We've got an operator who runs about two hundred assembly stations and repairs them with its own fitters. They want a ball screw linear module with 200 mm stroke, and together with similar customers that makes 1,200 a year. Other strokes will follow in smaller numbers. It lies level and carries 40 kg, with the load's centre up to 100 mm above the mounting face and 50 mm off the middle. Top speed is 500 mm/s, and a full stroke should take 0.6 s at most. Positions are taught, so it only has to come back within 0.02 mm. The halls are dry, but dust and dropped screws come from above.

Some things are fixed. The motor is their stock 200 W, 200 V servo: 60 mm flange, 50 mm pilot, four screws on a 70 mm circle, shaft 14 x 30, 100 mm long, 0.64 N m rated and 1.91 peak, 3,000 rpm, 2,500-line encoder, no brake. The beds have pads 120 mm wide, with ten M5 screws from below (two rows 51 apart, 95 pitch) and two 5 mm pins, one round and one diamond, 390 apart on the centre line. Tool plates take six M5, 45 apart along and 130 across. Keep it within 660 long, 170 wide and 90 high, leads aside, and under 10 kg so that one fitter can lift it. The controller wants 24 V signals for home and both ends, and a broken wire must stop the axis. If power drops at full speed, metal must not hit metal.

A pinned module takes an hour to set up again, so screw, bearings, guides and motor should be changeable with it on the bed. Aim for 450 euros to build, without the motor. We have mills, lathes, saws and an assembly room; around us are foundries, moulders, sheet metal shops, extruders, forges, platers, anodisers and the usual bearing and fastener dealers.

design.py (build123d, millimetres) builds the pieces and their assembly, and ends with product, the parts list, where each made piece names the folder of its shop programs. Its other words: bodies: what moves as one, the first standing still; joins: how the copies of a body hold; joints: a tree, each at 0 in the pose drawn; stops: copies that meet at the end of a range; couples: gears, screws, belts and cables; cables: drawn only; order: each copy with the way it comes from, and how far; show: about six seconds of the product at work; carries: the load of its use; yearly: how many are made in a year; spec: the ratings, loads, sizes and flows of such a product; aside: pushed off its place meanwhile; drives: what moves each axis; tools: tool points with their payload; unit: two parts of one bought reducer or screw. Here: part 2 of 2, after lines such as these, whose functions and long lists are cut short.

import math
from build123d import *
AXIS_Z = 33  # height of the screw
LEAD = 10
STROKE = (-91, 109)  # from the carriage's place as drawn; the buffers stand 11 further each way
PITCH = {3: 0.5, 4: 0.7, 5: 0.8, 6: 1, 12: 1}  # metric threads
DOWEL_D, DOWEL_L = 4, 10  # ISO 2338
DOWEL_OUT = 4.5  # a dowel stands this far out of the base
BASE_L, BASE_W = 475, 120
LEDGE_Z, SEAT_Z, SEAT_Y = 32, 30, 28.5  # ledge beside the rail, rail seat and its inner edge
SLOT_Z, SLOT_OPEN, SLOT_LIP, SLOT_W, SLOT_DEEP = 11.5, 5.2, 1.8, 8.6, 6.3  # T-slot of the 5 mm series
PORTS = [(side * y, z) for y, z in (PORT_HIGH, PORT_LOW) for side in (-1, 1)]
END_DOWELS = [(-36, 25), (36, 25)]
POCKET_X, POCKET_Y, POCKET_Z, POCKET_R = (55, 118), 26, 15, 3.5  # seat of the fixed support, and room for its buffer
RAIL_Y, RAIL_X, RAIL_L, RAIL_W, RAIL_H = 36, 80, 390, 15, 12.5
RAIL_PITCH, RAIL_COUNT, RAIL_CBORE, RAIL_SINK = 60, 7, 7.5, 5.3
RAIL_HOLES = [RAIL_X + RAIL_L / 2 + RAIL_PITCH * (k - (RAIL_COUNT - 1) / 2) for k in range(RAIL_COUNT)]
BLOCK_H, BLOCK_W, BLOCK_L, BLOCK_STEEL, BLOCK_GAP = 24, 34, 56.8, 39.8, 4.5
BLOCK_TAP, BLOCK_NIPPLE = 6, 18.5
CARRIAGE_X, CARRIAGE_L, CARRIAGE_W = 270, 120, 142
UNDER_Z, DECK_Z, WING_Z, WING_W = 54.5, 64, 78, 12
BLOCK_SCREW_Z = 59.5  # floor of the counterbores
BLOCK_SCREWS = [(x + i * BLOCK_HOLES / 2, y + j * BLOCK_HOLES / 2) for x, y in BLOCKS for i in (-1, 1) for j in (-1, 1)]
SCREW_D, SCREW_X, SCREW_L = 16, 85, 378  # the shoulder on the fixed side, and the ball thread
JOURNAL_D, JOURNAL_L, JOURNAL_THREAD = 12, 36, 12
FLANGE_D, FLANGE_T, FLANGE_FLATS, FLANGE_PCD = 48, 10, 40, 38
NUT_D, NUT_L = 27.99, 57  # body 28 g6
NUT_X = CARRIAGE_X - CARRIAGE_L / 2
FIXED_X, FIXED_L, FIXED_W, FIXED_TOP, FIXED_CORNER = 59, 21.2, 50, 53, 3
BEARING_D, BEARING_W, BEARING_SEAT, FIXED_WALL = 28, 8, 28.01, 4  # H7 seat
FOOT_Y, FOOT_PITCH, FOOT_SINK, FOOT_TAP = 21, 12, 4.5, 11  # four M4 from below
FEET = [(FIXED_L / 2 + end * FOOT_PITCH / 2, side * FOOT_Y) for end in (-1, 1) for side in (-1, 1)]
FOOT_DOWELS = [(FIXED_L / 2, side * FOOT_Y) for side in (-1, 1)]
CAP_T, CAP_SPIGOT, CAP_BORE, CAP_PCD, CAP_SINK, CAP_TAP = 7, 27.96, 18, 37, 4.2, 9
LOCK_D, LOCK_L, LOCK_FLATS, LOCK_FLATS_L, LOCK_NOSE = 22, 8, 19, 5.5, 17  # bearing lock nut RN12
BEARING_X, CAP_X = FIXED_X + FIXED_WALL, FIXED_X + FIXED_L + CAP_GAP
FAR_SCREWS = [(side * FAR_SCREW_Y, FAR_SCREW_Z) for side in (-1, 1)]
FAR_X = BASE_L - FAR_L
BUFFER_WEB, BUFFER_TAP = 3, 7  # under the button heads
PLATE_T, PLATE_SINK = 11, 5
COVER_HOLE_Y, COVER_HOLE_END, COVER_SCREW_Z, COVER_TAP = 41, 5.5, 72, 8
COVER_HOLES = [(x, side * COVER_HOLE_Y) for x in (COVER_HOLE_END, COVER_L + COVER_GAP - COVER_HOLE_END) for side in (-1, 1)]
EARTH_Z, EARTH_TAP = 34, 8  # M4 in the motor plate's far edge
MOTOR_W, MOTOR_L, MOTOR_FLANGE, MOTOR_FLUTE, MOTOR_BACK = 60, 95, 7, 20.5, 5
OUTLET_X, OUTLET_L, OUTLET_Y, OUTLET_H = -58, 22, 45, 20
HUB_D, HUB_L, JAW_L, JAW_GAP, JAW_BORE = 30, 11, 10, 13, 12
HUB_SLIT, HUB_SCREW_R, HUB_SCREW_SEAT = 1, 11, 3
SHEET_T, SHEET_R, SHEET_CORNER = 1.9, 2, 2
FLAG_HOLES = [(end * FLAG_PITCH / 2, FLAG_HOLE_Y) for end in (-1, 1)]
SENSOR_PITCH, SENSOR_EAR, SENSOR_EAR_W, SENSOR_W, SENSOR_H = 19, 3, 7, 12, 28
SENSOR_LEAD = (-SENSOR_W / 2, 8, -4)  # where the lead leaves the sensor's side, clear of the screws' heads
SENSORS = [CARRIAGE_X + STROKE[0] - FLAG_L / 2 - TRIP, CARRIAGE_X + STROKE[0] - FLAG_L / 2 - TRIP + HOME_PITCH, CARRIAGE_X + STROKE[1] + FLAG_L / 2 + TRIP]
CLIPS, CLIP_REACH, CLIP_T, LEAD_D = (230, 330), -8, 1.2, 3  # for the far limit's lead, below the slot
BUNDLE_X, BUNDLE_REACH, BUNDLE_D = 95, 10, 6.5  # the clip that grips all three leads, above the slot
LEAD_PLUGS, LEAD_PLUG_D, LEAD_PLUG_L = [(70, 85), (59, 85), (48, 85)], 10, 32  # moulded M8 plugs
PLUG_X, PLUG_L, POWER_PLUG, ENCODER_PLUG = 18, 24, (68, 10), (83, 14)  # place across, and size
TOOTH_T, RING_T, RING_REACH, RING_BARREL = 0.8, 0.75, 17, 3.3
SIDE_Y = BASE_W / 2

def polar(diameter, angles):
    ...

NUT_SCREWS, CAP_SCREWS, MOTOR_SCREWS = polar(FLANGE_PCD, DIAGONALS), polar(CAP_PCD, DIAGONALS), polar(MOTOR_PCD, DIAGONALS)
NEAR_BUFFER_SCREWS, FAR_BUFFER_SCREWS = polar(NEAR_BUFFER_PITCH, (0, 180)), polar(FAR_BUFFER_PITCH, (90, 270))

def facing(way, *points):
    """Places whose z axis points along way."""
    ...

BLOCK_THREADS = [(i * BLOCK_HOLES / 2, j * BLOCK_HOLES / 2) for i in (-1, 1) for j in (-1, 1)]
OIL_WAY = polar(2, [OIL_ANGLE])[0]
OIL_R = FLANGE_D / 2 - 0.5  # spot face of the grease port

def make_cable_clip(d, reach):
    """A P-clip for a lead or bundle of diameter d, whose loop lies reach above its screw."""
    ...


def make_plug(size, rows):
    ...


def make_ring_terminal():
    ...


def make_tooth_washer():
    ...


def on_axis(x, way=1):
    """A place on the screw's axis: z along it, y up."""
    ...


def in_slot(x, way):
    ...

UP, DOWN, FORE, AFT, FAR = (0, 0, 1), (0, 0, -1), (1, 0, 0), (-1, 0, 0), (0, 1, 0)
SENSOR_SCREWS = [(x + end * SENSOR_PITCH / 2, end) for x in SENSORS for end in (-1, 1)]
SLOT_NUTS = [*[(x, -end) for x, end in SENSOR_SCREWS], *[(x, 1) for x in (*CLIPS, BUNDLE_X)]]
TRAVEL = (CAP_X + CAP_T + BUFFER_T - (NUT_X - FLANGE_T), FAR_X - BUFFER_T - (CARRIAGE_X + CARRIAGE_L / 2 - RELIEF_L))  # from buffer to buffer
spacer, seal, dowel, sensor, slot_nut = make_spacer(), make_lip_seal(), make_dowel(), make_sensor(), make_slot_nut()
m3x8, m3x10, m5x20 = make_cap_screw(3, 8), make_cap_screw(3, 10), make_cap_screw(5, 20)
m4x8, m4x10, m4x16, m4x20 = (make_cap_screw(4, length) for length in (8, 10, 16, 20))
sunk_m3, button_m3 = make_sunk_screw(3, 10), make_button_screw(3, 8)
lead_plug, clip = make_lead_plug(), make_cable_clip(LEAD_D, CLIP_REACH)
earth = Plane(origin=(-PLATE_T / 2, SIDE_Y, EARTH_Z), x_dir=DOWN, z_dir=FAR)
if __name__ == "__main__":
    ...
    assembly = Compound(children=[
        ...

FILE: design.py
        *[Location((FIXED_X + x, y, POCKET_Z + DOWEL_OUT - DOWEL_L)) * dowel for x, y in FOOT_DOWELS],  # Dowel
        *[place * dowel for place in facing(FORE, *[(x, y, z) for x in (-DOWEL_OUT, BASE_L + DOWEL_OUT - DOWEL_L) for y, z in END_DOWELS])],  # Dowel
        *[Location((x, side * RAIL_Y, SEAT_Z + RAIL_H - RAIL_SINK)) * m4x16 for side in (-1, 1) for x in RAIL_HOLES],  # Rail screw
        *[Location((CARRIAGE_X + x, y, BLOCK_SCREW_Z)) * m4x10 for x, y in BLOCK_SCREWS],  # Block screw
        *[on_axis(NUT_X - FLANGE_T, -1) * Location(spot) * m5x20 for spot in NUT_SCREWS],  # Nut screw
        *[on_axis(CAP_X + CAP_T - CAP_SINK) * Location(spot) * m4x10 for spot in CAP_SCREWS],  # Cap screw
        *[on_axis(CAP_X + CAP_T + BUFFER_WEB) * Location(spot) * button_m3 for spot in NEAR_BUFFER_SCREWS],  # Buffer screw
        *[on_axis(FAR_X - BUFFER_WEB, -1) * Location(spot) * button_m3 for spot in FAR_BUFFER_SCREWS],  # Buffer screw
        *[place * m4x20 for place in facing(DOWN, *[(FIXED_X + x, y, FOOT_SINK) for x, y in FEET])],  # Support screw
        *[place * m4x16 for place in facing(FORE, *[(BASE_L + PLATE_T - PLATE_SINK, y, z) for y, z in FAR_SCREWS])],  # Far support screw
        *[place * m4x16 for place in facing(AFT, *[(PLATE_SINK - PLATE_T, y, z) for y, z in PORTS])],  # Plate screw
        *[place * m4x16 for place in facing(FORE, *[(BASE_L + PLATE_T - PLATE_SINK, y, z) for y, z in PORTS])],  # Plate screw
        *[on_axis(-PLATE_T - MOTOR_FLANGE, -1) * Location(spot) * m4x16 for spot in MOTOR_SCREWS],  # Motor screw
        *[Location((x - PLATE_T, y, COVER_SCREW_Z)) * sunk_m3 for x, y in COVER_HOLES],  # Cover screw
        *[place * m3x8 for place in facing(DOWN, *[(CARRIAGE_X + x, y, UNDER_Z - SHEET_T) for x, y in FLAG_HOLES])],  # Flag screw
        *[Location((x, SIDE_Y, SLOT_Z)) * sensor for x in SENSORS],  # Sensor
        *[Location((x, SIDE_Y, SLOT_Z)) * clip for x in CLIPS],  # Cable clip
        Location((BUNDLE_X, SIDE_Y, SLOT_Z)) * make_cable_clip(BUNDLE_D, BUNDLE_REACH),  # Bundle clip-1
        *[in_slot(x, way) * slot_nut for x, way in SLOT_NUTS],  # Slot nut
        *[place * m3x8 for place in facing(FAR, *[(x, SIDE_Y + SENSOR_EAR, SLOT_Z) for x, _ in SENSOR_SCREWS])],  # Sensor screw
        *[place * m3x8 for place in facing(FAR, *[(x, SIDE_Y + 2 * CLIP_T, SLOT_Z) for x in (*CLIPS, BUNDLE_X)])],  # Clip screw
        *[place * lead_plug for place in facing(FAR, *[(x, y, LEAD_PLUG_D / 2) for x, y in LEAD_PLUGS])],  # Lead plug
        earth.location * make_tooth_washer(),  # Tooth washer-1
        earth.offset(TOOTH_T).location * make_ring_terminal(),  # Earth terminal-1
        earth.offset(TOOTH_T + RING_T).location * m4x8,  # Earth screw-1
        Location((PLUG_X, POWER_PLUG[0], 0)) * make_plug(POWER_PLUG[1], 2),  # Power plug-1
        Location((PLUG_X, ENCODER_PLUG[0], 0)) * make_plug(ENCODER_PLUG[1], 3),  # Encoder plug-1
    ])


def copies(name, first, last):
    return [f"{name}-{k}" for k in range(first, last + 1)]


def thread(d, start, end, male=False, pitch=None):
    return {"male": male, "d": d, "pitch": pitch or PITCH[d], "from": list(start), "to": list(end)}


def put(names, way, travel):
    return {"put": [names] if isinstance(names, str) else names, "from": list(way), "travel": travel}


def made(folder, material, finish):
    return {"folder": folder, "material": material, "finish": finish}


def bought(name, material, finish, grams, threads=()):
    return {"bought": name, "material": material, "finish": finish, "grams": grams, **({"threads": list(threads)} if threads else {})}


def lead(d, finish, *points):
    """A fixed lead through points (x, y, z) with their directions."""
    return {"d": d, "finish": finish, "through": [["base", list(point), list(way)] for point, way in points]}


SERVO = "AC servo motor, 60 flange, 200 W, 200 V, 0.64 N m, 3000 rpm, with 2500-line encoder"
SCREW_SET = "ball screw and nut 16 x 10, C7, lightly preloaded by oversize balls, no axial play, thread 378 long, 10.8 kN"
COUPLING = "jaw coupling 30 x 35 with clamp hubs, bores 14 and 10, 7.5 N m"
THRUST_BEARING = "angular contact ball bearing 7001, 12 x 28 x 8, for paired mounting"
SENSOR = "flat inductive sensor 12 x 28 on a foot for two M3, flush, 4 mm range, 24 V 15 mA, NPN, on when clear, with lead from its side"
LEAD_PLUG = "moulded cable plug M8 A, 3 pins, on the sensor's lead: 24 V supply and signal"
HUB_THREAD = thread(3, (HUB_SCREW_R, -HUB_SLIT / 2, -(JAW_GAP + HUB_L) / 2), (HUB_SCREW_R, -9, -(JAW_GAP + HUB_L) / 2))
MOTOR_UNIT = ["Motor case-1", "Motor stator-1", "Motor rotor-1", "Motor bearing-1", "Motor bearing-2", "Motor encoder-1"]
RATED_N, PEAK_N, SPEED, PAYLOAD_KG = 347, 1040, 500, 40  # 0.64 and 1.91 N m at 3000 rpm through the 10 mm lead
RUN_IN = 70  # with the carriage this far along, the screw's end is clear of the near buffer
RUN_Y, RUN_Z = SIDE_Y + LEAD_D / 2 + CLIP_T, SLOT_Z + CLIP_REACH  # the long sensor lead, in its clips
BOW_Y = SIDE_Y + 25  # each sensor lead has a slack bow, for setting the sensor
LEAD_STARTS = [(x + SENSOR_LEAD[0], SIDE_Y + SENSOR_LEAD[1], SLOT_Z + SENSOR_LEAD[2]) for x in SENSORS]
BUNDLE = [(SIDE_Y + CLIP_T + BUNDLE_D / 2 + y, SLOT_Z + BUNDLE_REACH + z) for y, z in polar(BUNDLE_D - LEAD_D, (0, 240, 120))]
LEAD_TAILS = [[((BUNDLE_X + 5, *spot), AFT), ((BUNDLE_X - 5, *spot), AFT), ((*plug, LEAD_PLUG_D / 2), FAR)] for spot, plug in zip(BUNDLE, LEAD_PLUGS)]
OUTLETS = [(OUTLET_X - PLATE_T + end * OUTLET_L / 4, (MOTOR_W / 2 + OUTLET_Y) / 2, AXIS_Z - OUTLET_H / 2) for end in (1, -1)]

product = {
    "name": "Ball screw linear module",
    "yearly": 1200,
    "pieces": {
        "Base": made("base", "aluminium 6063-T6", "#a4a4a4 anodised aluminium"),
        "Side strip": made("side_strip", "PVC", "#0f7570 plastic"),
        "Motor plate": made("motor_plate", "aluminium 6061-T6", "#b4b4c8 anodised aluminium"),
        "End plate": made("end_plate", "aluminium 6061-T6", "#b4b4c8 anodised aluminium"),
        "Cover": made("cover", "aluminium 6063-T6", "#a4a4a4 anodised aluminium"),
        "Carriage": made("carriage", "aluminium 6063-T6", "#a4a4a4 anodised aluminium"),
        "Fixed support": made("fixed_support", "steel C45", "blackened steel"),
        "Bearing cap": made("bearing_cap", "steel C45", "blackened steel"),
        "Far support": made("far_support", "steel C45", "blackened steel"),
        "Near buffer": made("near_buffer", "TPU", "#d8d81c plastic"),
        "Far buffer": made("far_buffer", "TPU", "#d8d81c plastic"),
        "Flag": made("flag", "mild steel", "zinc steel"),
        "Rail": bought("profile rail 15 x 12.5, 390 long, M4 at 60", "bearing steel", "ground steel", 490),
        "Guide block": bought("profile rail carriage 15, low, recirculating balls, 7.8 kN", "bearing steel", "ground steel", 150,
                              [*[thread(4, (x, y, BLOCK_H), (x, y, BLOCK_H - BLOCK_TAP)) for x, y in BLOCK_THREADS],
                               thread(4, (BLOCK_L / 2, 0, BLOCK_NIPPLE), (BLOCK_L / 2 - BLOCK_TAP, 0, BLOCK_NIPPLE))]),
        "Block nipple": bought("grease nipple M4, straight", "brass", "brass", 0.9, [thread(4, (0, 0, -4), (0, 0, 0), True)]),
        "Ball screw": bought(SCREW_SET, "bearing steel", "bright steel", 590,
                             [thread(SCREW_D, (0, 0, 0), (0, 0, SCREW_L), True, LEAD), thread(12, (0, 0, -JOURNAL_L), (0, 0, JOURNAL_THREAD - JOURNAL_L), True)]),
        "Ball nut": bought(SCREW_SET, "bearing steel", "grey steel", 241,
                           [thread(SCREW_D, (0, 0, 1 - FLANGE_T), (0, 0, NUT_L - FLANGE_T - 1), False, LEAD),
                            thread(6, *[(r * OIL_WAY[0], r * OIL_WAY[1], -FLANGE_T / 2) for r in (OIL_R, OIL_R - 6)])]),
        "Nut nipple": bought("grease nipple M6, DIN 3405 A, flush", "zinc steel", "zinc steel", 1.8, [thread(6, (0, 0, -5), (0, 0, 0), True)]),
        "Fixed bearing inner ring": bought(THRUST_BEARING, "bearing steel", "ground steel", 7),
        "Fixed bearing outer ring": bought(THRUST_BEARING, "bearing steel", "ground steel", 14),
        "Far bearing inner ring": {"bought": "BEARING 6000"},
        "Far bearing outer ring": {"bought": "BEARING 6000"},
        "Circlip": bought("shaft circlip DIN 471 10 x 1, groove 9.6 x 1.1", "spring steel", "blackened spring steel", 0.4),
        "Lip seal": bought("rotary shaft seal 16 x 24 x 3, without spring, nbr", "rubber", "black rubber", 1.3),
        "Spacer": bought("bearing collar 12 x 16 x 6, hardened and ground", "bearing steel", "ground steel", 4),
        "Lock nut": bought("bearing lock nut RN12, M12x1, 19 across flats, 8 high", "steel", "blackened steel", 11,
                           [thread(12, (0, 0, 0), (0, 0, LOCK_L)), thread(3, *[(0, d / 2, LOCK_FLATS_L / 2) for d in (LOCK_D, JOURNAL_D)])]),
        "Set screw": bought("set screw M3 x 5 with brass tip", "steel", "blackened steel", 0.2, [thread(3, (0, 0, -4), (0, 0, 0), True)]),
        "Motor hub": bought(COUPLING, "aluminium", "aluminium", 19, [HUB_THREAD]),
        "Screw hub": bought(COUPLING, "aluminium", "aluminium", 21, [HUB_THREAD]),
        "Spider": bought(COUPLING, "TPU", "red plastic", 4),
        "Hub screw": {"bought": "ISO4762 M3x10"},
        "Motor case": bought(SERVO, "aluminium", "#b4b4c8 paint", 360),
        "Motor stator": bought(SERVO, "electrical steel and copper", "copper", 380),
        "Motor rotor": bought(SERVO, "steel", "bright steel", 220),
        "Motor bearing": bought(SERVO, "bearing steel", "ground steel", 18),
        "Motor encoder": bought(SERVO, "FR4", "green plastic", 8),
        "Dowel": {"bought": "ISO2338 4x10"},
        "Rail screw": {"bought": "ISO4762 M4x16"},
        "Block screw": {"bought": "ISO4762 M4x10"},
        "Nut screw": {"bought": "ISO4762 M5x20"},
        "Cap screw": {"bought": "ISO4762 M4x10"},
        "Buffer screw": {"bought": "ISO7380 M3x8"},
        "Support screw": {"bought": "ISO4762 M4x20"},
        "Far support screw": {"bought": "ISO4762 M4x16"},
        "Plate screw": {"bought": "ISO4762 M4x16"},
        "Motor screw": {"bought": "ISO4762 M4x16"},
        "Cover screw": {"bought": "ISO10642 M3x10", "finish": "blackened steel"},
        "Flag screw": {"bought": "ISO4762 M3x8"},
        "Sensor": bought(SENSOR, "PBT", "black plastic", 6),
        "Cable clip": bought("nylon P-clip 3 mm, 8 wide, M3, black", "pa6", "black plastic", 0.4),
        "Bundle clip": bought("nylon P-clip 6.5 mm, 8 wide, M3, black", "pa6", "black plastic", 0.6),
        "Slot nut": bought("T-slot nut for profile, slot 5, M3, drop-in with ball, steel", "mild steel", "zinc steel", 2.6, [thread(3, (0, 0, 0.8), (0, 0, -3.7))]),
        "Sensor screw": {"bought": "ISO4762 M3x8"},
        "Clip screw": {"bought": "ISO4762 M3x8"},
        "Lead plug": bought(LEAD_PLUG, "TPU", "black plastic", 5),
        "Tooth washer": bought("serrated lock washer DIN 6798 A M4", "spring steel", "zinc steel", 0.2),
        "Earth terminal": bought("crimp ring terminal M4, insulated, 0.5-1.5 mm2", "copper, tinned", "tin", 0.6),
        "Earth screw": {"bought": "ISO4762 M4x8"},
        "Power plug": bought("motor power plug, 4 pins, 4.14 pitch, keyed, 600 V, 9 A", "pa66", "white plastic", 3),
        "Encoder plug": bought("encoder plug, 9 pins, 4.14 pitch, keyed", "pa66", "white plastic", 5),
    },
    "bodies": {
        "base": ["Base-1"],
        "carriage": ["Carriage-1", "Ball nut-1", "Nut nipple-1", "Flag-1", *copies("Guide block", 1, 4), *copies("Block nipple", 1, 4),
                     *copies("Block screw", 1, 16), *copies("Nut screw", 1, 4), *copies("Flag screw", 1, 2)],
        "screw": ["Ball screw-1", "Lock nut-1", "Set screw-1", "Circlip-1", "Far bearing inner ring-1", *copies("Fixed bearing inner ring", 1, 2), *copies("Spacer", 1, 2),
                  "Screw hub-1", "Spider-1", "Motor hub-1", *copies("Hub screw", 1, 2), "Motor rotor-1"],
    },
    "joins": [
        *[[pin, "Base-1", "press"] for pin in copies("Dowel", 1, 6)],
        # The seals stand as fitted; free, their rims are 0.2 larger and their lips 0.6 smaller
        ["Lip seal-1", "Fixed support-1", "press"],
        ["Lip seal-2", "Bearing cap-1", "press"],
        ["Far bearing inner ring-1", "Ball screw-1", "press"],
        ["Circlip-1", "Ball screw-1", "snap"],
        ["Screw hub-1", "Ball screw-1", "clamp"],
        ["Motor hub-1", "Motor rotor-1", "clamp"],
    ],
    "joints": [
        # The slide's range is from buffer to buffer; the drive keeps to the 200 stroke.
        {"name": "travel", "type": "slide", "on": "base", "moves": "carriage", "at": [CARRIAGE_X, 0, AXIS_Z], "axis": [1, 0, 0], "range": list(TRAVEL)},
        {"name": "screw", "type": "hinge", "on": "base", "moves": "screw", "at": [BEARING_X + BEARING_W, 0, AXIS_Z], "axis": [1, 0, 0]},
    ],
    "stops": [
        {"joint": "travel", "at": TRAVEL[0], "between": ["Ball nut-1", "Near buffer-1"]},
        {"joint": "travel", "at": TRAVEL[1], "between": ["Carriage-1", "Far buffer-1"]},
    ],
    "couples": [{"follows": "screw", "drive": "travel", "ratio": -360 / LEAD, "between": ["Ball screw-1", "Ball nut-1"], "unit": True}],
    "drives": [{"joint": "travel", "by": ["Motor stator-1", "Motor rotor-1"], "rated": RATED_N, "peak": PEAK_N, "speed": SPEED, "brake": False}],
    "tools": [{"on": "Carriage-1", "at": [CARRIAGE_X, 0, WING_Z], "payload_kg": PAYLOAD_KG}],
    # All supplies come from the servo drive and the controller in their cabinet, and are fused there; no lead moves.
    # 200 V three-phase, 1.6 A rated and 4.9 A peak: drive -> power plug (9 A) -> 4 x 0.75 mm2 -> stator; its earth pin also bonds the motor plate.
    # 5 V, 0.2 A: drive -> encoder plug -> four shielded pairs -> encoder (A, B, Z).
    # 24 V, 3 x 15 mA: controller -> a moulded M8 plug for each sensor (1: +24 V, 3: 0 V, 4: signal) -> its own lead of 3 x 0.14 mm2 -> sensor.
    # The limits conduct while clear and go to the drive's overtravel inputs. The stop button is the machine's, on the drive's two-channel torque-off input.
    "cables": [
        lead(5.5, "black rubber", (OUTLETS[0], DOWN), ((-48, 49, 3), (0.8, 0.6, 0)), ((-PLATE_T, POWER_PLUG[0] - 1, 4), FORE), ((PLUG_X, POWER_PLUG[0], 4), FORE)),
        lead(5, "black rubber", (OUTLETS[1], DOWN), ((-62, 53, 3), (0.6, 0.8, 0)), ((-PLATE_T, ENCODER_PLUG[0] - 3, 4), (1, 0.2, 0.05)), ((PLUG_X, ENCODER_PLUG[0], ENCODER_PLUG[1] / 2), FORE)),
        lead(2, "#9acd32 plastic", ((-PLATE_T / 2, SIDE_Y + TOOTH_T + RING_BARREL / 2, EARTH_Z - RING_REACH), DOWN), ((4, SIDE_Y + 4, 8.5), (1, 0.15, 0)), ((PLUG_X, POWER_PLUG[0] - 2, 8.5), FORE)),
        lead(LEAD_D, "grey plastic", (LEAD_STARTS[0], AFT), ((SENSORS[0] - 30, BOW_Y - 5, 17), (-1, 0, 0.4)), *LEAD_TAILS[0]),
        lead(LEAD_D, "grey plastic", (LEAD_STARTS[1], AFT), ((SENSORS[0] + 6, BOW_Y - 4, 5), (-1, 0.9, -0.2)), ((SENSORS[0] - 20, BOW_Y + 8, 3), AFT), *LEAD_TAILS[1]),
        lead(LEAD_D, "grey plastic", (LEAD_STARTS[2], AFT), ((SENSORS[2] - 36, BOW_Y, RUN_Z), AFT),
             *[((x, RUN_Y, RUN_Z), AFT) for x in (CLIPS[1] + 5, CLIPS[0] - 5, SENSORS[0] - 14)], *LEAD_TAILS[2]),
    ],
    # The screws of nut, blocks, flag, bearing cap and buffers get medium threadlocker.
    "order": [
        {"put": ["Base-1"]},
        put(copies("Dowel", 1, 2), UP, 60),
        put(copies("Dowel", 3, 4), AFT, 15),
        put(copies("Dowel", 5, 6), FORE, 15),
        {"group": "cap", "steps": [{"put": ["Bearing cap-1"]}, put("Lip seal-2", AFT, 15)]},
        {"group": "fixed end", "steps": [
            {"put": ["Fixed support-1"]},
            put("Lip seal-1", AFT, 10),
            put(["Fixed bearing inner ring-1", "Fixed bearing outer ring-1"], FORE, 25),
            put(["Fixed bearing inner ring-2", "Fixed bearing outer ring-2"], FORE, 20),
            put("@cap", FORE, 15),
            put(copies("Cap screw", 1, 4), FORE, 20),
            put("Near buffer-1", FORE, 15),
            put(copies("Buffer screw", 1, 2), FORE, 20),
        ]},
        put("@fixed end", UP, 60),
        put(copies("Support screw", 1, 4), DOWN, 30),
        put(copies("Side strip", 1, 2), FORE, BASE_L + 10),
        *[put(f"Slot nut-{k}", FORE, BASE_L - x + 20) for x, k in sorted((x, k + 1) for k, (x, _) in enumerate(SLOT_NUTS))],
        put("Rail-2", UP, 40),
        put(copies("Rail screw", 8, 14), UP, 40),
        put("Rail-1", UP, 40),
        put(copies("Rail screw", 1, 7), UP, 40),
        put(copies("Guide block", 1, 2), FORE, 280),
        put(copies("Guide block", 3, 4), FORE, 220),
        put(copies("Block nipple", 1, 2), AFT, 15),
        put(copies("Block nipple", 3, 4), FORE, 15),
        {"group": "screw unit", "steps": [
            {"put": ["Ball screw-1", "Ball nut-1"]},
            put("Nut nipple-1", (0, *OIL_WAY), 15),
            put("Carriage-1", FORE, 280),
            put(copies("Nut screw", 1, 4), AFT, 30),  # only run down: the flange can still shift
            put("Flag-1", DOWN, 20),
            put(copies("Flag screw", 1, 2), DOWN, 45),
            put("Spacer-2", AFT, 60),
        ]},
        # A comb holds the blocks at their pitch. The carriage is set on them and runs with them toward the motor end, so that the rails lead the journal into its bearings.
        {"put": ["@screw unit"], "path": [[RUN_IN, 0, 0], [0, 0, 70]], "aside": {name: [RUN_IN, 0, 0] for name in copies("Guide block", 1, 4) + copies("Block nipple", 1, 4)}},
        # The carriage's shoulder is pressed against the far blocks for their screws; the near blocks come last, where their rail has put them.
        put([*copies("Block screw", 5, 8), *copies("Block screw", 13, 16)], UP, 30),
        put([*copies("Block screw", 1, 4), *copies("Block screw", 9, 12)], UP, 30),
        put("Spacer-1", AFT, 35),
        put("Lock nut-1", AFT, 30),
        put("Set screw-1", UP, 15),
        {"group": "far end", "steps": [{"put": ["Far support-1"]}, put("Far buffer-1", AFT, 15), put(copies("Buffer screw", 3, 4), AFT, 20)]},
        put("@far end", FORE, 40),
        put(["Far bearing inner ring-1", "Far bearing outer ring-1"], FORE, 20),
        put("Circlip-1", FORE, 10),
        put("End plate-1", FORE, 20),
        put(copies("Plate screw", 5, 8), FORE, 25),
        put(copies("Far support screw", 1, 2), FORE, 25),  # only run down
        # The screw is set in line: with the carriage near the motor end the nut centres itself, and a bent key tightens its upper screws.
        # With the carriage at the far end, a bit socket on a jointed extension tightens the lower ones; then the far support is tightened, and the drag is tried over the stroke.
        put("Screw hub-1", AFT, 60),
        put("Hub screw-2", UP, 30),
        put("Spider-1", AFT, 45),
        put("Motor plate-1", AFT, 20),
        put(copies("Plate screw", 1, 4), AFT, 25),
        {"group": "motor", "steps": [{"put": MOTOR_UNIT}, put("Motor hub-1", FORE, 20), put("Hub screw-1", UP, 25)]},
        put("@motor", AFT, 50),
        put(copies("Motor screw", 1, 4), AFT, 110),
        put(copies("Sensor", 1, 3), FAR, 20),
        put(copies("Sensor screw", 1, 6), FAR, 25),
        put(copies("Lead plug", 1, 3), UP, 20),
        put([*copies("Cable clip", 1, 2), "Bundle clip-1"], FAR, 15),
        put(copies("Clip screw", 1, 3), FAR, 20),
        put("Tooth washer-1", FAR, 10),
        put("Earth terminal-1", FAR, 10),
        put("Earth screw-1", FAR, 20),
        put(["Power plug-1", "Encoder plug-1"], UP, 20),
        put("Cover-1", UP, 30),
        put(copies("Cover screw", 1, 4), UP, 20),
    ],
    "show": [
        {"move": {"travel": STROKE[0]}, "seconds": 1.2},
        {"move": {"travel": STROKE[1]}, "seconds": 1.6},
        {"move": {"travel": STROKE[1] - 50}, "seconds": 0.7},
        {"move": {"travel": STROKE[0] + 50}, "seconds": 1.2},
        {"move": {"travel": STROKE[0]}, "seconds": 0.7},
        {"move": {"travel": 0}, "seconds": 1},
    ],
    "carries": [{"on": ["Carriage-1"], "newtons": 9.81 * PAYLOAD_KG}],
    "spec": {
        "size": [597, None, WING_Z],
        "grams": 9000,
        "volts": 200,
        "watts": 200,
        "loads": [{"on": "Carriage-1", "newtons": PEAK_N, "way": [1, 0, 0], "at": [NUT_X, 0, AXIS_Z]}],
    },
}
